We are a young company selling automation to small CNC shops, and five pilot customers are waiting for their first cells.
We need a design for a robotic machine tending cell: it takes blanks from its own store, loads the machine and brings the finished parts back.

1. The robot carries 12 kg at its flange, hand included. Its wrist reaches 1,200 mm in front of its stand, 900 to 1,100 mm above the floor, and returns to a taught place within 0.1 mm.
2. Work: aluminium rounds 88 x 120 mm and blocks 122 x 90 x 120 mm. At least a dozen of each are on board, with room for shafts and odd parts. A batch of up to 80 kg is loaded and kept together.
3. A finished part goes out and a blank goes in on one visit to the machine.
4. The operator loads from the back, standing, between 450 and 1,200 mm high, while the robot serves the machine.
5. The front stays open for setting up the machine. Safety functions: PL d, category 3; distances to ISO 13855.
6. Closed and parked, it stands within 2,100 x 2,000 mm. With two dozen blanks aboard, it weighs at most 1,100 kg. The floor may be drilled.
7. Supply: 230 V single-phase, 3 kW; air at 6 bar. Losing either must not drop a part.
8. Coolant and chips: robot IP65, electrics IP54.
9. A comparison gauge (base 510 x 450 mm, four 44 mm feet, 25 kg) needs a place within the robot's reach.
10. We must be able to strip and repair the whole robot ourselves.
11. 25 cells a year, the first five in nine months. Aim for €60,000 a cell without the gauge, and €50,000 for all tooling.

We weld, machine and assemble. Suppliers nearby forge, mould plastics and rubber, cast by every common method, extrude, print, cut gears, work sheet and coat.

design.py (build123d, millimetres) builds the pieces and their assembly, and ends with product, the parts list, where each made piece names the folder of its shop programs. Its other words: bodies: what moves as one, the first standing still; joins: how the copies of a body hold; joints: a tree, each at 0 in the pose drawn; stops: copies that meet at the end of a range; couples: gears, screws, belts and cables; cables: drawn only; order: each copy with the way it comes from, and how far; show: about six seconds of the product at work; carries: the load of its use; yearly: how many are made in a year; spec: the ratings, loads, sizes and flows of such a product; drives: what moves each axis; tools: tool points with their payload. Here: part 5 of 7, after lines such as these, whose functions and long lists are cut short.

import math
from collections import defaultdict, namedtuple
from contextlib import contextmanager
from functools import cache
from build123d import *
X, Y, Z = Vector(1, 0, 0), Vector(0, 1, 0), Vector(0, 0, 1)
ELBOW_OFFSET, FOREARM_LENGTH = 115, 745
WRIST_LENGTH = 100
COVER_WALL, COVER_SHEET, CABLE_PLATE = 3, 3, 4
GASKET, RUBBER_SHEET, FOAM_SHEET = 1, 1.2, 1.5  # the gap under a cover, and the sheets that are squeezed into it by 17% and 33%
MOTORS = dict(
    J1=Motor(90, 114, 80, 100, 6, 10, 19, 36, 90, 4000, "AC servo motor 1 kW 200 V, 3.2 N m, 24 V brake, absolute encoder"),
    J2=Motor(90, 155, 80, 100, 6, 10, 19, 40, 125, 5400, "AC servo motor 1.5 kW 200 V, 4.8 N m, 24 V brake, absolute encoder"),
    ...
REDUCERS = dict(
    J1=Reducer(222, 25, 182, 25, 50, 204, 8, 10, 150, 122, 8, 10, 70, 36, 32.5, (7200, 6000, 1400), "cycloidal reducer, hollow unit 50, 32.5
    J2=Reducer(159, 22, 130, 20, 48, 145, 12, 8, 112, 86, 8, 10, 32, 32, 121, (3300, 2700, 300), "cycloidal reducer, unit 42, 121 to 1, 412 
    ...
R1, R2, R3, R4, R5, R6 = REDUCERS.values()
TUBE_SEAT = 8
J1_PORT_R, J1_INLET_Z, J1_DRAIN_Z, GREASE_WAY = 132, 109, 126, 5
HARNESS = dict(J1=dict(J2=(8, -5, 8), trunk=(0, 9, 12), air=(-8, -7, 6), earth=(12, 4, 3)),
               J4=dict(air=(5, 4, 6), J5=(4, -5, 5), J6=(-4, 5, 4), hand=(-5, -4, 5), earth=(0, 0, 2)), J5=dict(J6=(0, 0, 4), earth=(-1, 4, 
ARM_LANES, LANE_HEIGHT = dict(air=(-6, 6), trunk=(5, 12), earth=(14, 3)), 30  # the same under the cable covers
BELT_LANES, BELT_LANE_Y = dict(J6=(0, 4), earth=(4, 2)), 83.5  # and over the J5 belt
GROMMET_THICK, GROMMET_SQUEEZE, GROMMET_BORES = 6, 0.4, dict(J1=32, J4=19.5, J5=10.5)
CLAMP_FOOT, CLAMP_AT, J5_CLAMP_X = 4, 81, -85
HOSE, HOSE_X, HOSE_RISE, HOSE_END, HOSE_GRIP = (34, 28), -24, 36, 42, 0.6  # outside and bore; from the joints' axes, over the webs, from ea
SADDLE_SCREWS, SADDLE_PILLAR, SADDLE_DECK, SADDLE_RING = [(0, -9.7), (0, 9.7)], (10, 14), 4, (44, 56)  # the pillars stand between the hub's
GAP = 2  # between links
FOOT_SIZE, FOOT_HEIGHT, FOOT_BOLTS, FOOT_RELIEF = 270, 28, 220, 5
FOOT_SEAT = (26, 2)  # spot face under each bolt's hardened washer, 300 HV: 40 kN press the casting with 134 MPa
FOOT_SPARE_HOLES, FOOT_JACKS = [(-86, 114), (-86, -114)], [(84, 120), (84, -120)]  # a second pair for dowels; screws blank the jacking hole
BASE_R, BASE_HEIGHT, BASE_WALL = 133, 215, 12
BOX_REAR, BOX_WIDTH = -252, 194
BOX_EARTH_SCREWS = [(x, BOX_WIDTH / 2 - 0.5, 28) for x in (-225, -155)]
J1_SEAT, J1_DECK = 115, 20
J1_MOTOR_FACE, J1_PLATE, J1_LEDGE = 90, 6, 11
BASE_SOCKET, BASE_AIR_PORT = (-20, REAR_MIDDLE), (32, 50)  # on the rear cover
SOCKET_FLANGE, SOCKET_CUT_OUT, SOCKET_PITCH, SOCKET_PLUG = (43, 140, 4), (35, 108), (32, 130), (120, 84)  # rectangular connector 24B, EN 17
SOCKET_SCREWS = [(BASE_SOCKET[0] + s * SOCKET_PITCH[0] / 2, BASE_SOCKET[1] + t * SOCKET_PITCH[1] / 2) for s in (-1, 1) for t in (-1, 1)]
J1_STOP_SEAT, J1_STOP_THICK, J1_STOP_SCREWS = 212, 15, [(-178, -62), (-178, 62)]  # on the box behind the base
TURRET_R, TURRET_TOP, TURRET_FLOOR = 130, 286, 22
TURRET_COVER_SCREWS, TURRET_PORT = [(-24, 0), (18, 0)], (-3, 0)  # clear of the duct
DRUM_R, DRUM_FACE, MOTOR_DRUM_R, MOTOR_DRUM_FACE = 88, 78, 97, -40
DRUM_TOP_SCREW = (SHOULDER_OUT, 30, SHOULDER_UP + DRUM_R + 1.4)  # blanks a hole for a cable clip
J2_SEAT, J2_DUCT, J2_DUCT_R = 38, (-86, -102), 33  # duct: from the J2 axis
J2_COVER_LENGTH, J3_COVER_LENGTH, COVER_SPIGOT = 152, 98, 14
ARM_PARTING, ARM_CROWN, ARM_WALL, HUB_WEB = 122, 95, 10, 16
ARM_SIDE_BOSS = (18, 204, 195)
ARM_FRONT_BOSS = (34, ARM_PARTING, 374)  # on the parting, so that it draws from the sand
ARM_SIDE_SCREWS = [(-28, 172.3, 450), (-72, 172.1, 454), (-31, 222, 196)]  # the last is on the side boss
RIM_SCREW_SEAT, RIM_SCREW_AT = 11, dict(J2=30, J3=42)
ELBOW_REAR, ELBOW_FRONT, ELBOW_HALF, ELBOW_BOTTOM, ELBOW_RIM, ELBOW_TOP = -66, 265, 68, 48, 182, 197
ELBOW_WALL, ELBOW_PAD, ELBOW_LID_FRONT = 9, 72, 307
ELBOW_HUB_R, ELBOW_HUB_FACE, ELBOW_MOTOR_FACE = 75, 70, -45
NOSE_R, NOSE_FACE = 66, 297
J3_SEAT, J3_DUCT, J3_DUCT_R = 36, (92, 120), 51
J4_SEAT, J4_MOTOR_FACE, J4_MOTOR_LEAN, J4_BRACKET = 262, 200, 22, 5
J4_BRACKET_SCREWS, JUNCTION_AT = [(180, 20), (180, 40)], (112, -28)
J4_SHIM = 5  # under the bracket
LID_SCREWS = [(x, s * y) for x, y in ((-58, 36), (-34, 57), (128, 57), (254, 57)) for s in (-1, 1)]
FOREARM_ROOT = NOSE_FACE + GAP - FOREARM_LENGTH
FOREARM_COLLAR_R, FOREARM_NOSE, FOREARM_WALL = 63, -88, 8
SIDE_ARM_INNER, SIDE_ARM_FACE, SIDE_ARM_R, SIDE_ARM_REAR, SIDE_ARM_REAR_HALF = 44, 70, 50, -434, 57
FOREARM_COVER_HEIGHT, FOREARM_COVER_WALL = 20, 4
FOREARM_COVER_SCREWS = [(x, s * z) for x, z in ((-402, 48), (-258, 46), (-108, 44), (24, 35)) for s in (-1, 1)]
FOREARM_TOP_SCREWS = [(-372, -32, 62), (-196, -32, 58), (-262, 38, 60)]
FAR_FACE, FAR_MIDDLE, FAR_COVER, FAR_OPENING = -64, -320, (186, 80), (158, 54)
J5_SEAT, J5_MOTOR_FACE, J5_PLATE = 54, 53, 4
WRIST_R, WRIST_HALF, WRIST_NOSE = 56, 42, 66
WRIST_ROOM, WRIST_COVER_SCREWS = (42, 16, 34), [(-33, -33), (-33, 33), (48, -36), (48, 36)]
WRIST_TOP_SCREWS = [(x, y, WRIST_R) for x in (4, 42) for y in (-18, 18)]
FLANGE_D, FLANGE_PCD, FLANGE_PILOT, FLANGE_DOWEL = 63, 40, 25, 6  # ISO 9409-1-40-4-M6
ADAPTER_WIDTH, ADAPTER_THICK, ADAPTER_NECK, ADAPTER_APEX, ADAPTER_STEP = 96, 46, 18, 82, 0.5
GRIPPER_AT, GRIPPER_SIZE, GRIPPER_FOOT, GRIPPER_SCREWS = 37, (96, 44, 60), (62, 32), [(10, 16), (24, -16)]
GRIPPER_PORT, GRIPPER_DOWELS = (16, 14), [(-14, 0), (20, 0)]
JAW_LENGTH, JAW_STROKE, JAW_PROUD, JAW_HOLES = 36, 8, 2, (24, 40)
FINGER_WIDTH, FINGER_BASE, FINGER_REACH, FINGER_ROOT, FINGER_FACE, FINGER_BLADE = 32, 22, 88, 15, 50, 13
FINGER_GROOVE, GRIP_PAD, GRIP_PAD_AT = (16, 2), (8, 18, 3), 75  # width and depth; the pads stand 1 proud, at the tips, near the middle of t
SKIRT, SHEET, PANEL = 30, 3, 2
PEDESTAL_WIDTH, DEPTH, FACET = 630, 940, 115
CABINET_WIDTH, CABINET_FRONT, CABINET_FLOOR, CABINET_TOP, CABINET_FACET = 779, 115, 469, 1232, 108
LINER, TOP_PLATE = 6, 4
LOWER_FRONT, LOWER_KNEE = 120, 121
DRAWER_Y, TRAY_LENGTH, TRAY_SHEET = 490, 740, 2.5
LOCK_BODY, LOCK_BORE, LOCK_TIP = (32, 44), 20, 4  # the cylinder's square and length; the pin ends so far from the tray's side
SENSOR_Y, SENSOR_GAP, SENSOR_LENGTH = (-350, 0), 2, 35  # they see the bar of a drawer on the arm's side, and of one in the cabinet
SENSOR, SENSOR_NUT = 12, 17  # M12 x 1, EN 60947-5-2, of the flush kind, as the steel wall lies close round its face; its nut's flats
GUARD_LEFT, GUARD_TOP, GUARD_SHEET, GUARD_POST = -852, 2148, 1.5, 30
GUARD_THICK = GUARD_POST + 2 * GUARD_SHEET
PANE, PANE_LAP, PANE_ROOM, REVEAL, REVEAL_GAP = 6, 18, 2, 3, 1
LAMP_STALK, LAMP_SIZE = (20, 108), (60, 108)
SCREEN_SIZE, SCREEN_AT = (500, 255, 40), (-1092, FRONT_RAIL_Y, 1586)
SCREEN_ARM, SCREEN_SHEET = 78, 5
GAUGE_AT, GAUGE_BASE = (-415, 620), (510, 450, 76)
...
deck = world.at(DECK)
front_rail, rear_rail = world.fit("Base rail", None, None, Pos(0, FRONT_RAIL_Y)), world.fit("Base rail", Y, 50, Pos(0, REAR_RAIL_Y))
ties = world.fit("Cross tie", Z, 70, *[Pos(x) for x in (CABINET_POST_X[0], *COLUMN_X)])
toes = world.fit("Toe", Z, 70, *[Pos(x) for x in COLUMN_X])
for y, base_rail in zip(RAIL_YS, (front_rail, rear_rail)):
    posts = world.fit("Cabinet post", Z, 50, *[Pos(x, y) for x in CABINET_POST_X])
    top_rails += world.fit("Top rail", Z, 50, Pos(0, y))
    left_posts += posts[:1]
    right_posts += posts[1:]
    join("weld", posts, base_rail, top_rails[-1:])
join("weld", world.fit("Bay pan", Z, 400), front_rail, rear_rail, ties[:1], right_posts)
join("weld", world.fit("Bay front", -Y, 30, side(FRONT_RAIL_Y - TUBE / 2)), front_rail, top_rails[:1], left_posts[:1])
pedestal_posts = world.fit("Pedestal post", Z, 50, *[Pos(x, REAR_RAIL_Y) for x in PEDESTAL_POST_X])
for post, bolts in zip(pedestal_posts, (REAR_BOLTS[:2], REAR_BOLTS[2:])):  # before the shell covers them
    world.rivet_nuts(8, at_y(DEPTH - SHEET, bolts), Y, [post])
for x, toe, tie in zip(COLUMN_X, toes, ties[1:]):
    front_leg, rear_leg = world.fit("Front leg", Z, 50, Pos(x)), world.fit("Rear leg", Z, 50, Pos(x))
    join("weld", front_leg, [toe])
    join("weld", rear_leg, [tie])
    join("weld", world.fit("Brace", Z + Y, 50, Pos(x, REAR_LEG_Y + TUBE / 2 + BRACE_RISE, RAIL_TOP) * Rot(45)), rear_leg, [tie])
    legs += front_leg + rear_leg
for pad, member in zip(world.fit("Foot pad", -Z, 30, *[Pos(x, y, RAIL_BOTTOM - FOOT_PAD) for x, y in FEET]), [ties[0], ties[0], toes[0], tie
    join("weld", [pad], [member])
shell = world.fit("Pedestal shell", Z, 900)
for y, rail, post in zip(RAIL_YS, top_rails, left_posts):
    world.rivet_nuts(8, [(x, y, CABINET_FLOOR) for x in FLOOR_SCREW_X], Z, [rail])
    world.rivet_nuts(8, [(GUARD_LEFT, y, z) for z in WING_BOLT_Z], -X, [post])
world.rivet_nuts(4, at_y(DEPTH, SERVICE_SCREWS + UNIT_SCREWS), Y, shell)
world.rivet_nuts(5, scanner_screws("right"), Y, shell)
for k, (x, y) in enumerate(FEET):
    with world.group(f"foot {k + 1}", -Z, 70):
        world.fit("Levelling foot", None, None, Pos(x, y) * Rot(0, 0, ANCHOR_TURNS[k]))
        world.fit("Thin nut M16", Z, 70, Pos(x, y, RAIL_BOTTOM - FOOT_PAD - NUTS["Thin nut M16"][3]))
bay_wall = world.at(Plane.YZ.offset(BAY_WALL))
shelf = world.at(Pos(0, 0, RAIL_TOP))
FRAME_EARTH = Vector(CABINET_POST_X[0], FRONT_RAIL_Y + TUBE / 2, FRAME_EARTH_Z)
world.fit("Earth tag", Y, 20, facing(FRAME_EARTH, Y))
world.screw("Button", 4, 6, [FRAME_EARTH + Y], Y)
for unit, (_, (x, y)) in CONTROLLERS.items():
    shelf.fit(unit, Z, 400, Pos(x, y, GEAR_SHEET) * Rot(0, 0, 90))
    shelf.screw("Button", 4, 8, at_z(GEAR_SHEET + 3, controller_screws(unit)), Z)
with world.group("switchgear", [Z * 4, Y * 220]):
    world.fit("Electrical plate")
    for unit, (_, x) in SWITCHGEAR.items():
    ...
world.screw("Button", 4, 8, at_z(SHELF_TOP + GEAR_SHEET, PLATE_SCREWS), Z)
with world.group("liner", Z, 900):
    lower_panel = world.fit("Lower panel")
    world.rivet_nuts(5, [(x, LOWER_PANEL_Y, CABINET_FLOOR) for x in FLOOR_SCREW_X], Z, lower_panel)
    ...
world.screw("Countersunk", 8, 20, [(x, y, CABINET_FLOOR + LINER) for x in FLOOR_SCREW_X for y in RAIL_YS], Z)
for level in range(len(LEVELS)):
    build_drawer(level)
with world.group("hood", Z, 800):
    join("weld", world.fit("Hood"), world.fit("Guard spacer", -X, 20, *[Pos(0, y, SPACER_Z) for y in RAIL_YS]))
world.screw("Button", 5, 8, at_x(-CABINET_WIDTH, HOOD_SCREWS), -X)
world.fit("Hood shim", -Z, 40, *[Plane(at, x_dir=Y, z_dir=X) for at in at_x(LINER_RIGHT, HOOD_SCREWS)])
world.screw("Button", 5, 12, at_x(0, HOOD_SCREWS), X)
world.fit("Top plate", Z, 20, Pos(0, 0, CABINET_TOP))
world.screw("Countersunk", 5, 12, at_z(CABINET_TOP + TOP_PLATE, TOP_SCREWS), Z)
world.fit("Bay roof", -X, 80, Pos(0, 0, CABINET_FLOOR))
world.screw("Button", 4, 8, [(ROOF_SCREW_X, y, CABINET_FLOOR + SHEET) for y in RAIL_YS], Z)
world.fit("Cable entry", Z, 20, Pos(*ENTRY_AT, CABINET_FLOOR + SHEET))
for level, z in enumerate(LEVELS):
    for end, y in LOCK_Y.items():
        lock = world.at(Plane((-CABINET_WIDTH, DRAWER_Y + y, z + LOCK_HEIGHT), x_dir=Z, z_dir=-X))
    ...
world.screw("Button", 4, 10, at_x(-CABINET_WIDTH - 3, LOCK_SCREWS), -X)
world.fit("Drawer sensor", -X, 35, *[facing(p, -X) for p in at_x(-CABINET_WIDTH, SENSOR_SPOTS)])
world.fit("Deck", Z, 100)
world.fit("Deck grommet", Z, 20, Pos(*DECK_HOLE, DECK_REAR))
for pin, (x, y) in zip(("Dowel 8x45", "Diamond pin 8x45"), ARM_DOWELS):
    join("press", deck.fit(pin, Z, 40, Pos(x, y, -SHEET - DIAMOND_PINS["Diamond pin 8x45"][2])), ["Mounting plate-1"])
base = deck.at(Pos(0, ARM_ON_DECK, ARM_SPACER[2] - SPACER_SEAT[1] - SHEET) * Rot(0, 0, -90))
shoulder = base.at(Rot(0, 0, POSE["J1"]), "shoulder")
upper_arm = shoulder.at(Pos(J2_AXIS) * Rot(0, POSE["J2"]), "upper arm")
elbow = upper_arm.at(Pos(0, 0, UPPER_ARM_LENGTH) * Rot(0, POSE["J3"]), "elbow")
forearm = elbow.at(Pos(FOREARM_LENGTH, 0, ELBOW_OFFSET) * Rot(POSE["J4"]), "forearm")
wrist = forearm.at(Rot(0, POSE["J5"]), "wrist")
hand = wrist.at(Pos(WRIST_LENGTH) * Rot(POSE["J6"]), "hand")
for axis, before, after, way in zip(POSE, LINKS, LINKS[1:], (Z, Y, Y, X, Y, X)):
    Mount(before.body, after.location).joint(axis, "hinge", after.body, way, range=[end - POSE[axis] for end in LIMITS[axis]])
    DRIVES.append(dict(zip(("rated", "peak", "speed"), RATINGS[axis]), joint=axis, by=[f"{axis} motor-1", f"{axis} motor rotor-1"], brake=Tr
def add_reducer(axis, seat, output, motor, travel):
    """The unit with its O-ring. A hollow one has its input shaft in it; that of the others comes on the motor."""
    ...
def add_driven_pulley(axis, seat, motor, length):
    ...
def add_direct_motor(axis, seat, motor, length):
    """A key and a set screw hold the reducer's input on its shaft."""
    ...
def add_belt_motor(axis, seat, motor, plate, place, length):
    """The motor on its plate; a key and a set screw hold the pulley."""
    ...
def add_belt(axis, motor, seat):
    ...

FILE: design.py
def add_cover(face, name, gasket_name, thickness, screws, kind="Button", m=4, length=10):
    face.fit(gasket_name, Z, 20)
    face.fit(name, Z, 20 if thickness == PANEL else 30, Pos(0, 0, GASKET))
    face.screw(kind, m, length, at_z(GASKET + thickness, screws), Z)


def add_clamp(seat, name, length):
    seat.fit(name, Z, 20)
    seat.screw("Button", 4, length, [(0, 0, CLAMP_FOOT)], Z)


def add_sleeve(axis, link, casting, at, way):
    join("glue", link.fit(f"{axis} wear sleeve", way, 70, facing(at, way)), casting)


def add_grease_ports(link, inlet, inlet_way, outlet, outlet_way):
    link.fit("Grease nipple", inlet_way, 70, facing(inlet, inlet_way))
    link.fit("Drain plug", outlet_way, 20, facing(outlet - outlet_way, outlet_way))


def build_base():
    seat, motor = base.at(Pos(0, 0, J1_SEAT)), base.at(Pos(J1_MOTOR_X, 0, J1_MOTOR_FACE) * Rot(0, 180))
    casting = base.fit("Base")
    base.screw("Cap", 6, 12, at_z(FOOT_HEIGHT, FOOT_JACKS), Z)
    base.screw("Button", 4, 4, BOX_EARTH_SCREWS, Y)
    add_grease_ports(base, Vector(0, -J1_PORT_R, J1_INLET_Z), -Y, Vector(0, -J1_PORT_R, J1_DRAIN_Z), -Y)
    base.fit("J1 stop", Z, 20, Pos(0, 0, J1_STOP_SEAT))
    base.screw("Cap", 10, 30, at_z(J1_STOP_SEAT + J1_STOP_THICK, J1_STOP_SCREWS), Z)
    add_reducer("J1", seat, shoulder.at(Pos(0, 0, J1_SEAT)), motor, 170)
    base.screw("Cap", R1.m, 40, ring((0, 0, J1_SEAT - J1_DECK + 2), Z, R1.pcd, R1.n, 22.5), -Z)
    join("press", base.fit("J1 lip seal", Z, 20, Pos(0, 0, BASE_HEIGHT)), casting)
    with base.group("shoulder", Z, 180):
        join("press", shoulder.fit("Shoulder"), shoulder.fit("J1 harness grommet", -Z, 30, Pos(0, 0, J1_FACE + TURRET_FLOOR - GROMMET_THICK - 2)),
             shoulder.fit("J1 guide tube", -Z, 20, Pos(0, 0, J1_FACE + TUBE_SEAT) * Rot(180)))
        add_sleeve("J1", shoulder, ["Shoulder-1"], Z * (BASE_HEIGHT + GAP), -Z)
        shoulder.screw("Cap", 4, 5, [DRUM_TOP_SCREW], Z)
    shoulder.screw("Cap", R1.out_m, 50, ring((0, 0, J1_FACE - 30), Z, R1.out_pcd, R1.out_n), -Z)
    add_cover(shoulder.at(TURRET_PAD), "Turret cover", "Turret gasket", PANEL, TURRET_COVER_SCREWS, length=8)
    add_driven_pulley("J1", seat, motor, 25)
    with base.group("J1 motor", -Z, 220):
        add_belt_motor("J1", seat, motor, "J1 motor plate", motor, 16)
    base.screw("Cap", 6, 16, at_z(J1_MOTOR_FACE - J1_PLATE, J1_PLATE_SCREWS), -Z)
    add_belt("J1", motor, seat)
    rear = base.at(Plane((BOX_REAR, 0, 0), x_dir=-Y, z_dir=-X))
    rear.fit("Connector gasket", Z, 20)
    with rear.group("connector cover", Z, 30):
        rear.fit("Connector cover", None, None, Pos(0, 0, GASKET))
        rear.fit("Machine socket", Z, 20, Pos(*BASE_SOCKET, GASKET + COVER_SHEET))
        rear.screw("Button", 4, 12, at_z(GASKET + COVER_SHEET + SOCKET_FLANGE[2], SOCKET_SCREWS), Z)
        rear.fit("Nut M4", -Z, 20, *[facing(p, -Z) for p in at_z(GASKET, SOCKET_SCREWS)])
        add_fitting(rear.at(Pos(0, 0, GASKET + COVER_SHEET)), "Air bulkhead", "Panel nut M12", BASE_AIR_PORT, COVER_SHEET)
    rear.screw("Button", 4, 10, at_z(GASKET + COVER_SHEET, REAR_SCREWS), Z)
    base.fit("Bottom gasket", -Z, 20, Pos(0, 0, FOOT_RELIEF - GASKET))
    base.fit("Bottom cover", -Z, 20, Pos(0, 0, FOOT_RELIEF - GASKET - COVER_SHEET))
    base.screw("Countersunk", 4, 10, at_z(FOOT_RELIEF - GASKET - COVER_SHEET, BOTTOM_SCREWS), -Z)


def build_pitch_drive(axis, link, casting, centre, hub, seat_y, drum, r, face):
    """J2 and J3 are alike: reducer and lip seal on one side of a bulkhead, motor and cover on the other."""
    motor = link.at(facing(centre, Y)).at(Rot(0, 0, dict(J2=90, J3=-90)[axis]))  # the plug looks toward the harness
    seat = motor.at(Pos(0, 0, seat_y))
    add_reducer(axis, seat, upper_arm.at(facing((0, seat_y, hub[1]), Y)), motor, 90)
    inlet, outlet = grease_ports(centre, axis, seat_y, hub[3], dict(J2=DRUM_R, J3=ELBOW_HUB_R)[axis])
    add_grease_ports(link, inlet, -Y, outlet, -X)
    seat.screw("Cap", REDUCERS[axis].m, dict(J2=35, J3=30)[axis], case_screws(axis), Z)
    join("press", link.fit(f"{axis} lip seal", Y, 20, facing(centre + Y * hub[3], Y)), casting)
    add_direct_motor(axis, seat, motor, dict(J2=25, J3=20)[axis])
    link.fit(f"O-ring {2 * r - 14}x2", -Y, 180, facing(drum + Y * (face - COVER_SPIGOT - 0.75), Y))
    link.fit(f"{axis} motor cover", -Y, 170, Pos(drum + Y * face))
    for at, way in cover_screws(axis, drum, r - 2, face - 6):
        link.screw("Button", 4, 10, [at], way)


def close_hub(axis, link, hub):
    """Bolts the upper arm's hub to the reducer, and shuts it with the cable cover."""
    _, z, _, _, seat, outer = hub
    r, plate, (face, rim) = REDUCERS[axis], link.at(CABLE_PLANES[axis]), cable_cover_screws(axis)
    spots = ring((0, seat + HUB_WEB, z), Y, r.out_pcd, r.out_n)
    upper_arm.fit(f"Washer M{r.out_m}", Y, 20, *[facing(p, Y) for p in spots])
    upper_arm.screw("Cap", r.out_m, dict(J2=35, J3=30)[axis], [p + Y * WASHERS[r.out_m][2] for p in spots], Y)
    saddle = upper_arm.at(saddle_plane(z, seat))
    upper_arm.step(saddle.place("Hose saddle"), [-X * HOSE_X + Z * (11 if z else -11), Y * 110])
    saddle.screw("Cap", 4, 25, at_z(SADDLE_PILLAR[1] + SADDLE_DECK, SADDLE_SCREWS), Z)
    if axis == "J3":  # the hose is bent in through the hub's mouth and pushed through both rings
        hose = upper_arm.place("Harness hose", facing(HOSE_ENDS[0], HOSE_RUN.normalized()))
        BENCHES[-1].append({"put": hose, "in_place": "threaded"})
        join("press", hose, ["Hose saddle-1", "Hose saddle-2"])
    join("glue", upper_arm.fit(f"{axis} face seal", Y, 20, facing((0, outer, z), Y)), ["Upper arm-1"])
    plate.fit(f"{axis} cable plate", Z, 20)
    plate.screw("Cap", 5, 12, duct_screws(axis, CABLE_PLATE), Z)
    add_clamp(plate.at(Pos(CLAMP_AT, 0, CABLE_PLATE)), "Harness clamp", 8)
    height = CABLE_COVERS[axis][-1][0]
    add_cover(plate.at(Pos(0, 0, CABLE_PLATE)), f"{axis} cable cover", f"{axis} cable gasket", height, face, "Cap", 4, height + GASKET + CABLE_PLATE)
    plate.screw("Cap", 4, 16, at_z(CABLE_PLATE + GASKET + RIM_SCREW_SEAT, rim), Z)


def build_elbow():
    casting = elbow.fit("Elbow")
    build_pitch_drive("J3", elbow, casting, Vector(), HUBS[1], J3_SEAT, Vector(), ELBOW_HUB_R, ELBOW_MOTOR_FACE)
    seat, motor = elbow.at(facing(J4_AXIS + X * J4_SEAT, X)), elbow.at(facing(J4_MOTOR_AT, X))
    add_reducer("J4", seat, forearm.at(facing(X * (J4_SEAT - FOREARM_LENGTH), X)), motor, 90)
    seat.screw("Cap", R4.m, 16, case_screws("J4"), Z)
    join("press", elbow.fit("J4 lip seal", X, 20, facing(J4_AXIS + X * NOSE_FACE, X)), casting)
    elbow.fit("Harness junction", Z, 130, Pos(*JUNCTION_AT, ELBOW_PAD))
    elbow.screw("Button", 4, 10, at_z(ELBOW_PAD + 3, JUNCTION_SCREWS), Z)
    elbow.fit("J4 belt shim", Z, 130, Pos(0, 0, ELBOW_PAD))
    with elbow.group("J4 motor", Z, 130):
        add_belt_motor("J4", seat, motor, "J4 motor bracket", elbow, 12)
    elbow.screw("Cap", 5, 20, at_z(ELBOW_PAD + J4_SHIM + J4_BRACKET, J4_BRACKET_SCREWS), Z)
    add_belt("J4", motor, seat)
    elbow.fit("Elbow gasket", Z, 20, Pos(0, 0, ELBOW_RIM))
    elbow.fit("Elbow lid", Z, 30)
    elbow.screw("Cap", 4, 12, at_z(ELBOW_RIM + GASKET + 3, LID_SCREWS), Z)

def build_forearm():
    with forearm.group("forearm", X, 110):
        casting = forearm.fit("Forearm")
        add_sleeve("J4", forearm, casting, X * FOREARM_ROOT, -X)
        join("press", forearm.fit("J4 guide tube", -X, 20, facing(X * (J4_FACE + TUBE_SEAT), -X)), casting)
        join("press", forearm.fit("J4 harness grommet", X, 12, facing(X * (J4_FACE + ROOT_WEB - GROMMET_THICK - 1), X)), casting)
        forearm.screw("Cap", 4, 5, [(x, y, z + 2) for x, y, z in FOREARM_TOP_SCREWS], Z)
    forearm.screw("Cap", R4.out_m, 35, ring(X * (J4_FACE + ROOT_WEB), X, R4.out_pcd, R4.out_n), X)
    join("press", forearm.fit("Nose cap", X, 12, facing(X * FOREARM_NOSE, X)), casting)
    seat, motor = forearm.at(facing(Y * J5_SEAT, -Y)), forearm.at(Plane((J5_MOTOR_X, J5_MOTOR_FACE, 0), x_dir=-X, z_dir=Y))
    add_reducer("J5", seat, wrist.at(facing(Y * J5_SEAT, -Y)), motor, 40)
    seat.screw("Cap", R5.m, 12, case_screws("J5"), Z)
    with forearm.group("J5 motor", Y, 130):
        add_belt_motor("J5", seat, motor, "J5 motor plate", motor, 10)
    forearm.screw("Cap", 4, 12, at_y(J5_MOTOR_FACE + J5_PLATE, J5_PLATE_SCREWS), Y)
    add_belt("J5", motor, seat)
    add_clamp(forearm.at(Plane((J5_CLAMP_X, BELT_WAY_FLOOR, 0), x_dir=-X, z_dir=Y)), "J5 harness clamp", 10)
    far = forearm.at(side(FAR_FACE))
    cover = far.at(Pos(0, 0, GASKET))
    with far.group("far cover", Z, 50):
        cover.fit("Far cover")
        far.fit("Far gasket", -Z, 20)
        far.fit("Hand valves", -Z, 20, Pos(HAND_VALVES_AT))
        cover.screw("Button", 4, 10, at_z(COVER_SHEET, HAND_VALVE_SCREWS), Z)
        cover.fit("Exhaust silencer", Z, 20, Pos(HAND_VALVES_AT + EXHAUST_AT[0], EXHAUST_AT[1], COVER_SHEET))
        board = cover.at(Pos(HAND_BOARD_AT) * Rot(180))
        board.fit("Board post", Z, 20, *[Pos(x, y) for x, y in board_screws(HAND_BOARD)])
        board.fit("Hand board", Z, 20, Pos(0, 0, BOARD_POST))
        board.screw("Cap", 3, 12, at_z(BOARD_POST + BOARD, board_screws(HAND_BOARD)), Z)
    cover.screw("Button", 4, 10, at_z(COVER_SHEET, FAR_SCREWS), Z)
    near = forearm.at(facing(Y * SIDE_ARM_FACE, Y))
    add_cover(near, "Forearm cover", "Forearm gasket", FOREARM_COVER_HEIGHT - 9, FOREARM_COVER_SCREWS, "Cap", 4, 20)
    near.screw("Button", 4, 4, at_z(GASKET + FOREARM_COVER_HEIGHT, FOREARM_COVER_PLUGS), Z)


def build_wrist():
    with wrist.group("wrist", -Y, 60):
        casting = wrist.fit("Wrist")
        guide = wrist.fit("J5 guide tube", Y, 20, facing(Y * (J5_FACE - TUBE_SEAT), Y))
        join("press", guide, casting, wrist.fit("J5 harness grommet", -Y, 16, side(J5_FACE - 1)))
        join("glue", wrist.fit("J5 face seal", Y, 60, facing(Y * WRIST_HALF, Y)), casting)
        wrist.screw("Button", 3, 4, WRIST_TOP_SCREWS, Z)
    wrist.screw("Cap", R5.out_m, 16, ring(Y * (J5_FACE - WRIST_WEB + 4), Y, R5.out_pcd, R5.out_n), -Y)
    seat, flange_face = wrist.at(facing(X * WRIST_NOSE, X)).at(Rot(0, 0, 180)), hand.at(Plane((0, 0, 0), x_dir=Z, z_dir=X))
    motor = seat.at(Pos(0, 0, -R6.depth))  # its plug looks at the wrist cover
    with seat.group("J6 drive", Z, 120):
        add_reducer("J6", seat, flange_face.at(Pos(0, 0, WRIST_NOSE - WRIST_LENGTH)), motor, 10)
        add_direct_motor("J6", seat, motor, 12)
    seat.screw("Cap", R6.m, 16, case_screws("J6"), Z)
    add_cover(wrist.at(side(-WRIST_HALF)), "Wrist cover", "Wrist gasket", PANEL, WRIST_COVER_SCREWS, m=3, length=8)
    flange = flange_face.fit("Tool flange", Z, 20)
    flange_face.screw("Cap", R6.out_m, 12, [p - Z * 6 for p in FLANGE_SCREWS], Z)
    join("press", flange_face.fit("Diamond pin 6x20", Z, 20, Pos(FLANGE_PCD / 2, 0, -DIAMOND_PINS["Diamond pin 6x20"][2])), flange)


# A block is taken with its top 4 from the fingers' base, so that its centre lies 11 beyond the pads' middle: it twists out at 162 N, and a full swing asks 130.
# Without air the arm stops, and the grippers' springs, 90 N a jaw, hold 54 N against twisting: 1.5 times a block that is held level.
def build_tool():
    hand.fit("Gripper adapter", X, 20)
    hand.screw("Cap", 6, 25, ring(X * 15, X, FLANGE_PCD, 4, 45), X)
    hand.fit("Hand manifold", -Y, 20, Plane((MANIFOLD_SCREWS[0][0], -ADAPTER_THICK / 2, 0), x_dir=Z, z_dir=-Y))
    hand.screw("Button", 4, 10, at_y(-ADAPTER_THICK / 2 - 3, MANIFOLD_SCREWS), -Y)
    for letter, face in zip("AB", V_FACES):
        gripper = hand.at(face)
        for pin, (x, y) in zip(("Dowel 4x10", "Diamond pin 4x10"), GRIPPER_DOWELS):
            join("press", gripper.fit(pin, Z, 20, Pos(x, y, -DIAMOND_PINS["Diamond pin 4x10"][2])), ["Gripper adapter-1"])
        jaws = [gripper.at(Rot(0, 0, 180 * k), f"jaw {letter}{k + 1}") for k in range(2)]
        body, copies = gripper.place("Gripper"), [jaw.place("Gripper jaw") for jaw in jaws]
        gripper.step(body + copies[0] + copies[1], Z, 20)
        gripper.screw("Cap", 5, 40, at_z(GRIPPER_FOOT[1], GRIPPER_SCREWS), Z)
        for jaw, copy in zip(jaws, copies):
            top = jaw.at(Pos(0, 0, GRIPPER_SIZE[2] + JAW_PROUD))
            with top.group(f"finger {jaw.body[-2:]}", Z, 20):
                pads = [Pos(FINGER_FACE + FINGER_GROOVE[1], s * (FINGER_GROOVE[0] + GRIP_PAD[0]) / 2, GRIP_PAD_AT) for s in (-1, 1)]
                join("glue", top.fit("Finger"), top.fit("Grip pad", -X, 10, *pads))
            top.screw("Cap", 5, 25, [(x, 0, FINGER_BASE - 6) for x in JAW_HOLES], Z)
            Mount(hand.body, top.location).joint(jaw.body, "slide", jaw.body, -X, range=[0, JAW_STROKE])
            STOPS.extend({"joint": jaw.body, "at": end, "between": copy + body} for end in (0, JAW_STROKE))
            DRIVES.append({"joint": jaw.body, "by": body + copy, "rated": 270, "peak": 270, "speed": 200})  # one piston moves both jaws in step


with base.group("arm", Z, 100):
    build_base()
    build_pitch_drive("J2", shoulder, ["Shoulder-1"], J2_AXIS, HUBS[0], J2_SEAT, J2_DRUM, MOTOR_DRUM_R, MOTOR_DRUM_FACE)
    with upper_arm.group("upper arm", Y, 30):
        upper_arm.fit("Upper arm")
        for axis, z, _, inner, *_ in HUBS:
            add_sleeve(axis, upper_arm, ["Upper arm-1"], (0, inner + GAP, z), -Y)
        upper_arm.screw("Button", 8, 10, [ARM_SIDE_BOSS, ARM_FRONT_BOSS], X)
        upper_arm.screw("Button", 5, 4, ARM_SIDE_SCREWS, Y)
    close_hub("J2", shoulder, HUBS[0])
    with elbow.group("elbow", -Y, 40):
        build_elbow()
    close_hub("J3", elbow, HUBS[1])
    build_forearm()
    build_wrist()
for s in (-1, 1):
    seats = at_z(FOOT_HEIGHT - FOOT_SEAT[1], [(x, y) for x, y in FOOT_HOLES if y * s > 0])
    base.fit("Washer M12", [Z * 20, Y * s * 60 + Z * 10], None, *[Pos(p) for p in seats])
    base.screw("Cap", 12, 55, [p + Z * WASHERS[12][2] for p in seats], Z, Y * s * 60 + Z * 10)
build_tool()

# ---------------------------------------------------------------- guards and what they carry
wing, rear_guard = world.at(WING), world.at(REAR)


def add_post(guard, name, pan_copy, shift=0):
    """Welds it in, and sets the nuts of the skin's screws."""
    post = guard.fit(name, Z, 40, Pos(shift))
    join("weld", post, pan_copy)
    guard.at(Pos(shift)).rivet_nuts(5, on_back(skin_screws(name)), Z, post)
    return post


def glaze(guard, side_name, pan_copy):
    reveal_copy = guard.fit(f"{side_name} reveal", Z, 40, Pos(0, 0, GUARD_SHEET))
    join("weld", reveal_copy, pan_copy)
    face = guard.at(Pos(0, 0, SKIN_Z - PANE))
    with face.group(f"{side_name.lower()} glazing", Z, 20):  # the skin then traps the pane, and squeezes its tape
        pane = face.fit(f"{side_name} pane")
        join("glue", face.fit(f"{side_name} glazing tape", -Z, 20), pane, reveal_copy)


def close_guard(guard, name):
    skin = guard.fit(f"{name.capitalize()} skin", Z, 20, Pos(0, 0, SKIN_Z))
    guard.screw("Button", 5, 12, at_z(GUARD_THICK, seen_from_behind(GUARDS[name].screws)), Z)
    return skin


def bolt_guard(guard, points, m):
    guard.screw("Button", m, 20, at_z(GUARD_SHEET + POST_WALL, seen_from_behind(points)), Z)


with rear_guard.group("rear guard", Z, 60):
    right_pan, middle_pan = rear_guard.fit("Right pan"), rear_guard.fit("Middle pan", X, 20)
    join("weld", right_pan, middle_pan)
    right_posts = add_post(rear_guard, "Right inner post", right_pan) + add_post(rear_guard, "Right outer post", right_pan)
    rear_guard.rivet_nuts(4, on_back(REAR_STOP_SCREWS), Z, right_posts[1:])
    join("weld", right_posts, rear_guard.fit("Right cross rail", Z, 40))
    for z in RIGHT_RAIL_Z:
        rail = rear_guard.fit("Right window rail", Z, 40, Pos(0, z))
        join("weld", right_posts, rail)
        rear_guard.rivet_nuts(5, on_back([(x, z) for x in RIGHT_RAIL_SCREWS]), Z, rail)
    with rear_guard.group("corner post", Z, 40):
        post = rear_guard.fit("Middle guard post")
        rear_guard.rivet_nuts(6, [(-GUARD_LEFT - GUARD_SHEET, z, GUARD_THICK / 2) for z in CORNER_BOLT_Z], X, post)
    join("weld", post, middle_pan)
    rear_guard.rivet_nuts(5, on_back(skin_screws("Middle guard post")), Z, post)
    add_post(rear_guard, "Middle guard post", middle_pan, POSTS["Middle guard post"].at - SEAM_POST_X)
    glaze(rear_guard, "Right", right_pan)
    close_guard(rear_guard, "right")
    close_guard(rear_guard, "middle")
bolt_guard(rear_guard, REAR_BOLTS, 8)
lamp = world.at(Pos(GUARD_LEFT - GUARD_THICK / 2 - 1, LAMP_Y, GUARD_TOP))
with wing.group("wing guard", Z, 60):
    wing_pan = wing.fit("Wing pan")
    _, middle_post, corner_post = (add_post(wing, name, wing_pan) for name in ("Wing front post", "Wing middle post", "Wing corner post"))
    add_post(wing, "Wing front post", wing_pan, POSTS["Wing front post"].at - WINDOW_POST_Y)
    for z in WING_RAIL_Z:
        rail = wing.fit("Wing rail", Z, 40, Pos(0, z))
        join("weld", rail, wing_pan, middle_post)
        wing.rivet_nuts(5, on_back([(y, z) for y in WING_RAIL_SCREWS]), Z, rail)
    wing.rivet_nuts(5, on_back(SCREEN_SCREWS), Z, middle_post)
    wing.rivet_nuts(4, on_back(STOP_SCREWS + [WING_EARTH_AT]), Z, corner_post)
    wing.rivet_nuts(5, on_back(WING_SCANNER_SCREWS), Z, corner_post)
    glaze(wing, "Wing", wing_pan)
    world.fit("Wing entry", X, 20, Plane.YZ.offset(GUARD_LEFT).location * Pos(*WING_ENTRY_AT))
    world.fit("Pan grommet", X, 20, facing((GUARD_LEFT, *ISOLATOR_AT), X))
    lens = LAMP_STALK[1] + 18
    lamp.step(lamp.place("Lamp stalk") + lamp.place("Lamp lens", Pos(0, 0, lens)) + lamp.place("Lamp cap", Pos(0, 0, lens + LAMP_SIZE[1] - 24)), Z, 20)
    lamp.fit("Panel nut M12", -Z, 14, Pos(0, 0, -GUARD_SHEET) * Rot(180))
    wing_skin = close_guard(wing, "wing")
    for m, points in ((5, HATCH_SCREWS), (4, BOX_SCREWS)):
        wing.rivet_nuts(m, at_z(GUARD_THICK, seen_from_behind(points)), Z, wing_skin)
    wing.fit("Skin grommet", Z, 20, *[Pos(-y, z, GUARD_THICK) for y, z in SKIN_LEADS.values()])
    wing.fit("Pan grommet", Z, 20, Pos(-ISOLATOR_AT[0], ISOLATOR_AT[1], GUARD_THICK))
bolt_guard(wing, WING_BOLTS, 8)
bolt_guard(wing, CORNER_BOLTS, 6)
with world.group("gap cover", Y, 50):
    world.rivet_nuts(6, at_x(GUARD_LEFT, GAP_BOLTS), -X, world.fit("Gap cover"))
bolt_guard(wing, GAP_BOLTS, 6)
wing_bond = wing.at(Pos(-WING_EARTH_AT[0], WING_EARTH_AT[1], GUARD_THICK))
wing_bond.fit("Earth tag", Z, 20)
wing_bond.screw("Button", 4, 12, [Z], Z)
wing.fit("Lock hatch", Z, 20, Pos(0, 0, GUARD_THICK))
wing.screw("Button", 5, 12, at_z(GUARD_THICK + GUARD_SHEET, seen_from_behind(HATCH_SCREWS)), Z)
world.fit("Screen bracket", -X, 20)
wing.screw("Button", 5, 16, at_z(GUARD_THICK + SCREEN_SHEET, seen_from_behind(SCREEN_SCREWS)), Z)
screen = world.at(Plane(SCREEN_AT, x_dir=Y, z_dir=-X))
screen.fit("Screen", Z, 20)
screen.screw("Button", 4, 12, at_z(-SCREEN_SHEET, grid(100, 100)), -Z)
for guard, (across, z), screws in ((wing, STOP_AT, STOP_SCREWS), (rear_guard, REAR_STOP_AT, REAR_STOP_SCREWS)):
    station = guard.at(Pos(-across, z, GUARD_THICK) * Rot(0, 0, 90))
    station.step(station.place("Stop station") + station.place("Stop button", Pos(0, 0, 52)), Z, 20)
    guard.screw("Button", 4, 16, at_z(GUARD_THICK + 3, seen_from_behind(screws)), Z)
boxes = {name: wing.at(Pos(-y, z, GUARD_THICK)) for name, (_, (y, z)) in WING_BOXES.items()}
for name, box in boxes.items():
    box.fit(name, Z, 20)
wing.screw("Button", 4, 12, at_z(GUARD_THICK + 3, seen_from_behind(BOX_SCREWS)), Z)
pendant = boxes["Pendant holder"].at(Pos(0, PENDANT_SEAT, 4))
join("rests", pendant.fit("Teach pendant", [Y * 90, Z * 80]), ["Pendant holder-1"])
gauge = world.at(Pos(*GAUGE_AT, CABINET_TOP + TOP_PLATE))
join("rests", gauge.step(gauge.place("Gauge") + gauge.place("Gauge struts") + gauge.place("Gauge caps"), Z, 20)[:1], ["Hood-1"])
for head, place in SCANNER_PLACES.items():
    bracket = world.at(place)
    with bracket.group(f"{head} scanner", Y, 40):
        bracket.fit("Scanner bracket")
        bracket.fit("Safety scanner", Z, 20, Pos(0, SCANNER_OUT))
        bracket.screw("Button", 5, 12, [(x, SCANNER_OUT + y, -SCANNER_SHEET) for x, y in SCANNER_FEET], -Z)
    bracket.screw("Button", 5, 16, at_y(SCANNER_SHEET, SCANNER_BRACKET_SCREWS), Y)
world.fit("Filter regulator", Y, 20, Plane((REGULATOR_AT[0], DEPTH, REGULATOR_AT[1]), x_dir=-X, z_dir=Y))
world.screw("Button", 4, 12, at_y(DEPTH + 3, UNIT_SCREWS), Y)
world.fit("Rear grommet", Y, 20, *[facing(p, Y) for p in at_y(DEPTH, REAR_GROMMETS)])
world.fit("Rear grommet", -Y, 20, facing(at_y(LOWER_FRONT, [FRONT_GROMMET])[0], -Y))
world.fit("Service door", Y, 20, side(DEPTH + PANEL))
world.screw("Button", 4, 12, at_y(DEPTH + PANEL, SERVICE_SCREWS), Y)
with world.group("rear panel", Y, 80):
    inside = world.at(side(PANEL_Y - SHEET))
    join("glue", world.fit("Rear panel", None, None, side(PANEL_Y)), inside.fit("Rear gasket", Z, 20))
    inside.fit("Panel spacer", Z, 20, *[Pos(*p) for p in REAR_PANEL_SCREWS])
    inside.fit("Fan", Z, 20, Pos(*FAN_AT))
    world.fit("Air filter", Y, 20, *[facing(p, Y) for p in at_y(PANEL_Y, [FAN_AT, INLET_AT])])
    world.screw("Button", 4, 20, at_y(PANEL_Y + FILTER_THICK, vent_screws(FAN_AT) + vent_screws(INLET_AT)), Y)
    inside.fit("Nut M4", Z, 20, *[Pos(*p) for p in vent_screws(INLET_AT)])
    bond = inside.at(Pos(*PANEL_EARTH_AT))  # its seat is masked
    bond.screw("Button", 4, 10, [(0, 0, -SHEET)], -Z)
    bond.fit("Earth tag", Z, 20)
    bond.fit("Nut M4", Z, 20, Pos(0, 0, 1))
world.screw("Button", 4, 12, at_y(PANEL_Y, REAR_PANEL_SCREWS), Y)


# ================================================================ electrics and air
# Rails
#   230 V AC, 13 A: the mains cord is gripped in its gland and runs on uncut to the isolator on the wing, so that nothing in the bay is live when that is off;
#     then C16 breaker, filter, terminal strip; from there to the arm controller (9 A), the gauge controller (1.3 A) and the 24 V supply (1.3 A).
#     The earth core has its own tags on the electrical plate, the frame, the rear panel and the wing, and goes on through the arm to the wrist; its tags inside the arm are left out
#   24 V DC, 10 A: from the supply's fused outputs, one to each lead: safety relay and screen 3 A each; logic controller, network switch and fan 1 A each;
#     the lamp is fed by the logic controller; the scanner's heads, the drawer boards and the pendant by the safety relay.
#   200 V three-phase, 28 A peak, and 24 V for the brakes: from the arm controller's six drivers, through the machine cable. Its socket gives the phases of J1 and J2
#     the six contacts of 40 A; the other twelve phases and seven earths take 19 of the 20 of 16 A; brakes (12), encoders (24) and the hand lead (10) take 46 of the 50 small ones.
#   Air, 6 bar: supply hose, filter regulator with its lock-out valve and pressure switch, then to the lock valves and through the arm to the
#     hand valves, which have a non-return valve at their inlet and exhaust outside the forearm.
# Loads: each motor has one lead (phases, earth, brake pair, two encoder pairs) on its own driver and brake output.
#   Inside the arm a lead is a bundle of greased, fine-stranded ETFE cores, laid with 3% of slack: ten cores of 0.8 to 1 make the 4 mm of J6, and the
#     trunk's fifty make 9 in its 12. In the trunk the phases lie in an earthed braid of their own, and the 24 V and encoder cores in a second sleeve.
#     A bundle is held at its plugs and in the clamps, and is guided by the hose in the upper arm, in which it turns freely. J1 twists it over
#     900 mm, J4 over 430 and J5 over 260; the outermost core then needs 0.2% more length at most, and each twists only about itself.
#   J1 (18 A peak) and J2 (28 A), 1.5 mm2: their own cables from the socket in the base.
#   J3 (15 A), J4 (8 A), J5 (4 A), J6 (3 A): the trunk to the junction in the elbow, then a cable each.
#   Hand valves (2 x 1 W): hand board, on the controller's hand outputs, by the trunk and the hand lead. With its coil off, each shuts its gripper.
#   Jaw sensors: the controller's hand inputs; their cores run from the umbilical past the board into the hand lead.
#   The CNC machine: Ethernet in the link cable; its stop and the cell's, two channels each way, in the stop cable to the safety relay.
# Safety, PL d, category 3. The safety relay uses 58 of its 60 inputs and 15 of its 16 outputs; the logic controller only asks it for a drawer.
#   Drawers: ten two-channel pin switches (20 inputs) and ten drawer sensors (10), a lead each. Ten of its outputs work the lock valves (10 x 1 W) through the two
#     drawer boards; an eleventh holds the valve block's monitored dump valve (1 input). A pin that leaves its place unbidden drops that valve, so that all pins spring out, and stops the arm.
#     Shut is both pins out with the middle sensor on; out at the arm is the front pin out with the front sensor on. Either holds within 0.5 mm.
#     Only one pin of a drawer is ever drawn back, and only one drawer is freed to each side. The arm picks only from a drawer that is locked out.
#   Stops: two stop buttons and the pendant's (6 inputs), the machine's stop (2), the pressure switch (1). The air stays on.
#     Every stop is of category 1: the drivers brake the arm on its path, J1 from full speed and stretch with 12 kg in 0.52 s and 69 degrees, J2 in 0.46 s;
#     the holding brakes close at rest, and the torque goes off after 0.6 s at the latest.
#   Fields (8 inputs), 2,310 deep beyond the arm's reach, to ISO 13855, for that stop and for heads and a relay that answer within 0.1 s. The front and the right one always stop the arm.
#     The wing's covers its outer side back to the corner post; the arm works at the drawers only while it is clear, so that the screen can be used while it serves the machine.
#     The loading place's lies behind the cabinet; a front pin is drawn back, and the arm moves a drawer, only while it is clear. The arm controller reports its safe zone (2 inputs).
#   Restart (2 inputs): first the pre-reset on the right guard's station, which looks into the wedge that no head sees; then, within 10 s and with
#     no field broken again once it has been left, the reset on the wing's station.
#   Teaching: the key of the mode switch (4 inputs) mutes the fields, bars the screen and the machine's start, and hands the arm to the pendant,
#     at a safely limited 250 mm/s and only while its three-position enabling switch (2 inputs) is held. The pendant also frees the brakes, one at a time.
#   The arm controller's safe limits keep the arm off the guards, and J1 short of the cabinet, which the shoulder would meet at -126 degrees.
CABLES = []
POWER, SIGNAL, AIR, EARTH = "black rubber", "grey rubber", "blue plastic", "#9bb52a plastic"

def cable(d, finish, *runs):
    """Each run is a mount and corner points on it; the corners are rounded as far as there is room, up to five diameters."""
    corners = [(mount.body, mount.point(p)) for mount, *points in runs for p in points]
    legs = [b[1] - a[1] for a, b in zip(corners, corners[1:])]
    reach = [0] + [math.tan(math.radians(a.get_angle(b)) / 2) for a, b in zip(legs, legs[1:])] + [0]
    room = [0.98 * leg.length / max(a + b, 1e-6) for leg, a, b in zip(legs, reach, reach[1:])]
    through = [(*corners[0], legs[0])]
    for k, (body, at) in enumerate(corners[1:-1], 1):
        back = reach[k] * min(room[k - 1], room[k], 5 * d)
        ends = [(body, at - legs[k - 1].normalized() * back, legs[k - 1]), (body, at + legs[k].normalized() * back, legs[k])] if back > 2 else [(body, at, legs[k - 1].normalized() + legs[k].normalized())]
        through += [end for end in ends if (end[1] - through[-1][1]).length > 3]
    if (corners[-1][1] - through[-1][1]).length < 3:
        through.pop()
    through.append((*corners[-1], legs[-1]))
    CABLES.append({"d": d, "finish": finish, "through": [[body, listed(at), listed(way.normalized())] for body, at, way in through]})


def level(p, z):
    return Vector(p.X, p.Y, z)


# ---------------------------------------------------------------- in the arm
SOCKET_IN = Vector(BOX_REAR - GASKET - COVER_SHEET + 14, -BASE_SOCKET[0], BASE_SOCKET[1])
AIR_IN = Vector(SOCKET_IN.X, -BASE_AIR_PORT[0], BASE_AIR_PORT[1])


def through_waist(start, lead):
    """Under the belt, up the guide tube and through its grommet."""
    x, y, _ = HARNESS["J1"][lead]
    return (base, start, start + X * 16, (-180, start.Y, 16), (x, y, 16), (x, y, 70)), (shoulder, (x, y, J1_FACE), (x, y, J1_FACE + 42))


def through_upper_arm(lead):
    """From the neck, round both reducers and into the elbow, by the clamp under each cable cover and the hose between them."""
    low, high, v, over = shoulder.at(CABLE_PLANES["J2"]), elbow.at(CABLE_PLANES["J3"]), ARM_LANES[lead][0], CABLE_PLATE + LANE_HEIGHT
    low_duct, high_duct = (math.hypot(*DUCTS[axis]) for axis in DUCTS)
    hose = [end + X * (v - 3) + HOSE_RUN.normalized() * past for end, past in zip(HOSE_ENDS, (-HOSE_END, HOSE_END))]
    return ((low, (low_duct, v, -J2_PLATE_Y - 28), (low_duct, v, over), (0, v, over)), (upper_arm, *hose),
            (high, (0, v, over), (high_duct - 4, v, over), (high_duct - 4, v, -100)))


def through_roll(start, lead):
    y, z, _ = HARNESS["J4"][lead]
    return (elbow, *start, J4_AXIS + (184, y, z), J4_AXIS + (215, y, z)), (forearm, (J4_FACE + TUBE_SEAT, y, z), (J4_FACE + ROOT_WEB + 20, y, z))


def through_pitch(lead, y, back, inside):
    """Past the J5 motor, over its belt by the clamp, and into the wrist, where it leaves the axis by the groove."""
    (x, z, _), lane = HARNESS["J5"][lead], BELT_LANES[lead][0]
    return ((forearm, (-260, y, 33), (back, y, 33), (back, 40, lane), (back, BELT_LANE_Y, lane), (x, BELT_LANE_Y, lane), (x, BELT_LANE_Y - 13, lane)),
            (wrist, (x, J5_FACE + 6, z), (x, J5_FACE, z), *inside))


BOARD_FACE = FAR_FACE - GASKET + BOARD_POST + BOARD
cable(8, POWER, (base, SOCKET_IN + (0, -4, -12), (-230, 12, 112), (-227, 0, 150), (-227, 0, J1_MOTOR_FACE + MOTORS["J1"].plug_at - 9)))
cable(8, POWER, *through_waist(SOCKET_IN + (0, -10, -44), "J2"), (shoulder, (92, 0, 330), (132, -16, 394), (150, -70, 398), (150, 9 - MOTORS["J2"].plug_at, 399)))
cable(12, POWER, *through_waist(SOCKET_IN + (0, 8, -44), "trunk"), *through_upper_arm("trunk"), (elbow, (100, 20, 92), (104, -15, 92)))
cable(6, AIR, *through_waist(AIR_IN, "air"), *through_upper_arm("air"), *through_roll([(104, 12, 116)], "air"), (forearm, (-350, -10, 10), (-335, -46, 10), (HAND_VALVES_AT - 28, -46, 10)))
cable(7, POWER, (elbow, (92, -22, 94), (48, -16, 94), (6, -10, 56), (0, -46, 47), (0, 9 - MOTORS["J3"].plug_at, 46)))
cable(6, POWER, (elbow, (126, -15, 96), (126, 8, 96), (156, 26, 118), (150, 18, J4_MOTOR_AT.Z), (J4_MOTOR_FACE - MOTORS["J4"].plug_at + 9, 16, J4_MOTOR_AT.Z)))
cable(5, POWER, *through_roll([(132, -22, 96), (150, -22, 96)], "J5"), (forearm, (-300, 0, -5), (-260, -25, 0), (J5_MOTOR_X - 29, -25, 0)))
cable(4, POWER, *through_roll([(132, -28, 102), (148, -28, 102)], "J6"), *through_pitch("J6", 0, -140, [(0, 24, 0), (0, 24, 32), (0, -38, 32), (0, -38, 0), (0, -MOTORS["J6"].square / 2 - 9, 0)]))
cable(5, SIGNAL, *through_roll([(132, -35, 94), (150, -35, 94)], "hand"), (forearm, (HAND_BOARD_AT - 22, -5, -4), (HAND_BOARD_AT - 22, BOARD_FACE, 0)))
cable(3, SIGNAL, (forearm, (HAND_BOARD_AT - 22, BOARD_FACE, -5), (HAND_BOARD_AT - 22, -24, -15), (HAND_VALVES_AT, -24, -15), (HAND_VALVES_AT, -36, -15)))
bond = Vector(J4_MOTOR_FACE - 26, 12, ELBOW_PAD + J4_SHIM + J4_BRACKET)  # the earth wire bonds the links across their bearings
cable(3, EARTH, *through_waist(SOCKET_IN + (0, -2, -51), "earth"), *through_upper_arm("earth"), (elbow, (110, 34, 100), bond + (-10, 18, 25), bond + Y * 18))
cable(2, EARTH, *through_roll([bond, level(bond, 96)], "earth"), *through_pitch("earth", 6, -146, [(-2.5, 25, 4), (-2.5, 25, 26), (-14, 12, 30), (-14, J5_FACE - WRIST_WEB - 1, 30)]))
for z in (-8, 8):
    cable(3, SIGNAL, (forearm, (HAND_BOARD_AT + 22, BOARD_FACE, z), (HAND_BOARD_AT + 22, -24, z), (HAND_VALVES_AT - 16, -24, z), (HAND_VALVES_AT - 16, -36, z)))
MANIFOLD_FACE = Vector(MANIFOLD_SCREWS[0][0], -ADAPTER_THICK / 2 - 16, 0)
# The umbilical holds four air tubes and the sensors' lead. It is coiled, and stretches as J5 and J6 turn; the coil is drawn straight
cable(12, POWER, (forearm, (HAND_VALVES_AT, FAR_FACE - 14, 0), (HAND_VALVES_AT, -119, 0), (-90, -119, -20)), (wrist, (30, -118, 20)), (hand, MANIFOLD_FACE + (-6, -62, 0), MANIFOLD_FACE - X * 6))
for s, face in zip((1, -1), V_FACES):  # two air tubes and the sensors' lead for each gripper
    for d, finish, x, k in ((4, AIR, -GRIPPER_PORT[0], 0), (3, SIGNAL, -2, 1), (4, AIR, GRIPPER_PORT[0], 2)):
        start, port = MANIFOLD_FACE + (7, 0, s * (4 + 6 * k)), face.from_local_coords((x, s * GRIPPER_SIZE[1] / 2, GRIPPER_PORT[1]))
        cable(d, finish, (hand, start, start - Y * 15, (port.X, start.Y - 15, port.Z), port))

# ---------------------------------------------------------------- in the cell


def terminal(unit, end, across=0, out=25):
    """A terminal at the top (1) or the bottom (-1) of a unit on the electrical plate."""
    (height, *_), x = SWITCHGEAR[unit]
    return Vector(x + across, PLATE_Y + out, SWITCHGEAR_Z + end * height / 2)


def jumper(d, finish, a, b, z):
    cable(d, finish, (world, a, level(a, z), level(b, z), b))


def controller_socket(unit, across):
    (_, _, height), (x, _) = CONTROLLERS[unit]
    return Vector(x + across, CONTROLLER_FACE, SHELF_TOP + height / 2)


def to_controller(d, finish, start, socket):
    cable(d, finish, (world, start, level(start, socket.Z), (socket.X, start.Y, socket.Z), socket))


def over_plate(start, y, z=PLATE_TOP + 8):
    """From a top terminal over the electrical plate, and forward to y."""
    return start, level(start, z), (start.X, y, z)


def through_gland(name, x):
    """Out of the bay, down inside the pedestal and under its skirt."""
    y, z = GLANDS_AT[name]
    return (BAY_WALL, y, z), (x, y, z), (x, y, 5), (x, DEPTH + 420, 5)


def through_wall(lead, start, *end):
    """From the switchgear down beside the arm controller, and through the entry into the pedestal."""
    (along, d), z = WALL_LEADS[lead], WALL_ENTRY_AT[1]
    y, x = WALL_ENTRY_AT[0] + along, BAY_WALL - 42
    cable(d, AIR if d == 6 else SIGNAL, (world, *over_plate(start, y), (x, y, PLATE_TOP + 8), (x, y, z), (BAY_WALL + 52, y, z)), *end)


def roof_hole(lead):
    return Vector(ENTRY_AT) + Vector(ENTRY_END[lead][:2])


def to_isolator(lead, aside):
    """Up the gap between the wing and the cabinet, and through the wing."""
    hole, y, z = roof_hole(lead), ISOLATOR_AT[0] + aside, ISOLATOR_AT[1]
    return level(hole, 510), (GUARD_LEFT + 10, y, 590), (GUARD_LEFT + 10, y, z - 140), (GUARD_LEFT + 46, y, z - 60), (GUARD_LEFT + 46, y, z), (WING_BACK - 12, y, z)


HOLLOW, WING_BACK = GUARD_LEFT - GUARD_THICK / 2 - 2, GUARD_LEFT - GUARD_THICK
cable(9, "#e6c619 rubber", (world, *over_plate(terminal("Safety relay", 1, 60), *GLANDS_AT["stop"]), *through_gland("stop", 76)))
cable(9, SIGNAL, (world, *over_plate(terminal("Network switch", 1, 10), *GLANDS_AT["link"]), *through_gland("link", 92)))
cable(9, POWER, (world, *through_gland("mains", 60)[::-1], level(roof_hole("mains"), GLANDS_AT["mains"][1]), *to_isolator("mains", -7)))
breaker, hole = terminal("Breaker", 1, out=45), roof_hole("breaker")
cable(7, POWER, (world, breaker, level(breaker, 418), (hole.X, breaker.Y, 418), level(hole, 418), *to_isolator("breaker", 7)))
jumper(6, POWER, terminal("Breaker", -1), terminal("Mains filter", -1), 255)
jumper(6, POWER, terminal("Mains filter", 1), terminal("Terminal strip", 1, -30), 404)
jumper(6, POWER, terminal("Terminal strip", 1, 30), terminal("Power supply", 1, -10), 408)
earth, tag = terminal("Terminal strip", -1, 14, 14), Vector(EARTH_AT[0] + 16, PLATE_Y + 2, EARTH_AT[1])
cable(3, EARTH, (world, earth, level(earth, tag.Z), tag + (14, 1, 0), tag))
earth, tag = terminal("Terminal strip", -1, -22), Vector(PANEL_EARTH_AT[0] + 16, PANEL_Y - SHEET - 2, PANEL_EARTH_AT[1])
cable(3, EARTH, (world, earth, level(earth, tag.Z), (earth.X, PLATE_Y + 70, tag.Z), tag + (34, -40, 0), tag + (34, -1, 0), tag))
earth, tag, under = terminal("Terminal strip", -1, -40), FRAME_EARTH + (16, 2, 0), PLATE_WINDOW[3] - 8
cable(3, EARTH, (world, earth, level(earth, under), (earth.X, tag.Y + 90, under), tag + (60, 14, 0), tag + (24, 6, 0), tag))
to_controller(8, POWER, terminal("Terminal strip", -1, 30, 34), controller_socket("Arm controller", -180))
to_controller(6, POWER, terminal("Terminal strip", -1, -12, 34), controller_socket("Gauge controller", -40))
for k, unit in enumerate(("Safety relay", "Logic controller", "Network switch")):
    jumper(4, SIGNAL, terminal("Power supply", -1, 12, 14 + 8 * k), terminal(unit, -1, -12, 14 + 8 * k), 256 - 6 * k)
to_controller(5, SIGNAL, terminal("Safety relay", -1, 10, 60), controller_socket("Arm controller", -100))
jumper(5, SIGNAL, terminal("Logic controller", -1, 40, 55), terminal("Network switch", -1, 0, 55), 255)
to_controller(5, SIGNAL, terminal("Network switch", -1, 10, 66), controller_socket("Arm controller", 30))
to_controller(5, SIGNAL, terminal("Network switch", -1, -10, 74), controller_socket("Gauge controller", 80) + Z * 25)
jumper(5, SIGNAL, terminal("Safety relay", -1, 55, 44), terminal("Logic controller", -1, -30, 44), 255)
for k, at in enumerate(DRAWER_BOARDS_AT):
    inlet, outlet = (board_plane(at).from_local_coords((s * (DRAWER_BOARD[0] / 2 - BOARD_PLUG_IN), 0, BOARD_POST + BOARD)) for s in (-1, 1))
    relay, valves = terminal("Safety relay", -1, 40, 88 + 10 * k), terminal("Valve block", -1, at[0] - SWITCHGEAR["Valve block"][1], 40)
    cable(5, SIGNAL, (world, relay, level(relay, inlet.Z), (inlet.X, relay.Y, inlet.Z), inlet))
    cable(5, SIGNAL, (world, valves, level(valves, outlet.Z), outlet))
relay, valves = terminal("Safety relay", -1, 55, 80), terminal("Valve block", -1, -20, 40)  # the dump valve and its switch
cable(4, SIGNAL, (world, relay, level(relay, 262), (valves.X - 50, relay.Y, 262), level(valves, 262), valves))
for finish, across in (("#c0281e plastic", -3), (POWER, 3)):
    fan, x, y = terminal("Power supply", 1, 14 + across, 80), FAN_AT[0] - across, PANEL_Y - 16
    cable(2, finish, (world, fan, level(fan, 402), (fan.X, y - 28 - across, 402), (x, y - 28 - across, 402), (x, y, 402), (x, y, FAN_AT[1] + 60)))


def through_roof(lane, k, start, under, z, *end):
    """From the switchgear along under the cabinet, up through the cable entry, and along the hood's side."""
    (across, d), y = ENTRY_LANES[lane], ENTRY_AT[1] + ENTRY_ROWS[k]
    x = ENTRY_AT[0] + across
    cable(d, AIR if lane == "tube" else SIGNAL, (world, *over_plate(start, y, under), (x, y, under), (x, y, z), *[(x, *p) if len(p) == 2 else p for p in end]))


for k, (y, z) in enumerate(LOCK_SPOTS):
    port = y + math.copysign(LOCK_BODY[0] / 2, DRAWER_Y - y)
    through_roof("tube", k, terminal("Valve block", 1, 9 * k - 45, 40), 442, z, (port, z))
    through_roof("switch", k, terminal("Safety relay", 1, 12 * k - 54, 46), 451, z + 10, (port, z + 10))
for k, (y, z) in enumerate(SENSOR_SPOTS):
    back = SENSOR_REACH - SENSOR_LENGTH - CABINET_WIDTH + 4  # the lead passes under the front lock, to an angled plug
    through_roof("sensor", k, terminal("Safety relay", 1, 12 * k - 54, 40), 433, z - 30, (back, y + 30, z - 30), (back, y, z - 30), (back, y, z - SENSOR / 2))


def through_wing(lead, start, finish, hollow, *end):
    """Down to the wing's entry, and up its hollow by the points `hollow`."""
    (along, d), z = WING_LEADS[lead], WING_ENTRY_AT[1]
    y, x = WING_ENTRY_AT[0] + along, GUARD_LEFT + 76
    cable(d, finish, (world, *over_plate(start, y), (x, y, PLATE_TOP + 8), (x, y, z), (GUARD_LEFT - 2, y, z), (HOLLOW, y, z), *at_x(HOLLOW, hollow(y)), *end))


def out_of_wing(y, z, x):
    return (GUARD_LEFT - 6, y, z - 80), (GUARD_LEFT - 6, y, z), (x, y, z)


(screen_y, screen_z), (stop_y, stop_z), (mode_y, mode_z), (head_y, head_z) = SKIN_LEADS.values()
SCANNER_PLUGS = {head: world.at(place).point((0, SCANNER_OUT - SCANNER_R - 10, 20)) for head, place in SCANNER_PLACES.items()}
for lead, start, aside in (("data", terminal("Network switch", 1, -10), -3), ("screen", terminal("Power supply", 1, 0, 60), 3)):
    through_wing(lead, start, POWER, lambda y: [(y, 420), (600 + aside, 1080)], *out_of_wing(screen_y + aside, screen_z, SCREEN_AT[0]))
through_wing("lamp", terminal("Logic controller", 1), SIGNAL, lambda y: [(y, 420), (770, 1000), (860, 1900), (860, 2118)], (HOLLOW + 1, LAMP_Y, 2118), (HOLLOW + 1, LAMP_Y, GUARD_TOP - 12))
through_wing("stop", terminal("Safety relay", 1, -24), SIGNAL, lambda y: [(y, 420), (785, 940), (stop_y, stop_z - 50), (stop_y, stop_z)], (WING_BACK - 26, stop_y, stop_z), (WING_BACK - 26, STOP_AT[0] - 34, stop_z))
for lead, start, aside in (("mode", terminal("Safety relay", 1, -36), -3), ("pendant", terminal("Network switch", 1, 0, 60), 3)):
    through_wing(lead, start, SIGNAL, lambda y: [(y, 420)], *out_of_wing(mode_y + aside, mode_z, WING_BACK - 12))
plug = SCANNER_PLUGS["wing"]
through_wing("scanner", terminal("Safety relay", 1, -48), SIGNAL, lambda y: [(head_y, WING_ENTRY_AT[1]), (head_y, head_z)], (WING_BACK - 36, head_y, head_z), plug + X * 30, plug)
tag = wing_bond.point((16, 0, 2))
through_wing("earth", terminal("Terminal strip", 1, 0, 14), EARTH, lambda y: [(y, head_z + 40), (head_y - 40, head_z), (head_y - 4.5, head_z)], (WING_BACK - 14, head_y - 4.5, head_z),
             (WING_BACK - 14, head_y - 4.5, tag.Z), tag - Y * 20, tag)
socket = boxes["Mode switch"].point((0, -WING_BOXES["Mode switch"][0][1] / 2 - PENDANT_SOCKET, WING_BOXES["Mode switch"][0][2] / 2))
outlet = pendant.point((-PENDANT_GRIP[0] / 2 - 20, PENDANT_GRIP[1], PENDANT[2] / 2))
cable(7, POWER, (world, socket, level(socket, 520), level(outlet, 520), outlet))
(width, *_), (x, _) = CONTROLLERS["Gauge controller"]
hole, gauge_back = roof_hole("gauge"), gauge.point((-GAUGE_BASE[0] / 2 + 3, 140, GAUGE_FEET + 30))
cable(7, POWER, (world, (x - width / 2, hole.Y, SHELF_TOP + 70), level(hole, SHELF_TOP + 70), level(hole, gauge_back.Z - 90), (hole.X, gauge_back.Y, gauge_back.Z), gauge_back))
(air_x, air_z), (lead_x, lead_z) = REAR_GROMMETS
x, z = FRONT_GROMMET
through_wall("front", terminal("Safety relay", 1, 48), (world, (BAY_WALL + 52, 205, z), (x, 205, z), SCANNER_PLUGS["front"]))
plug = SCANNER_PLUGS["right"]
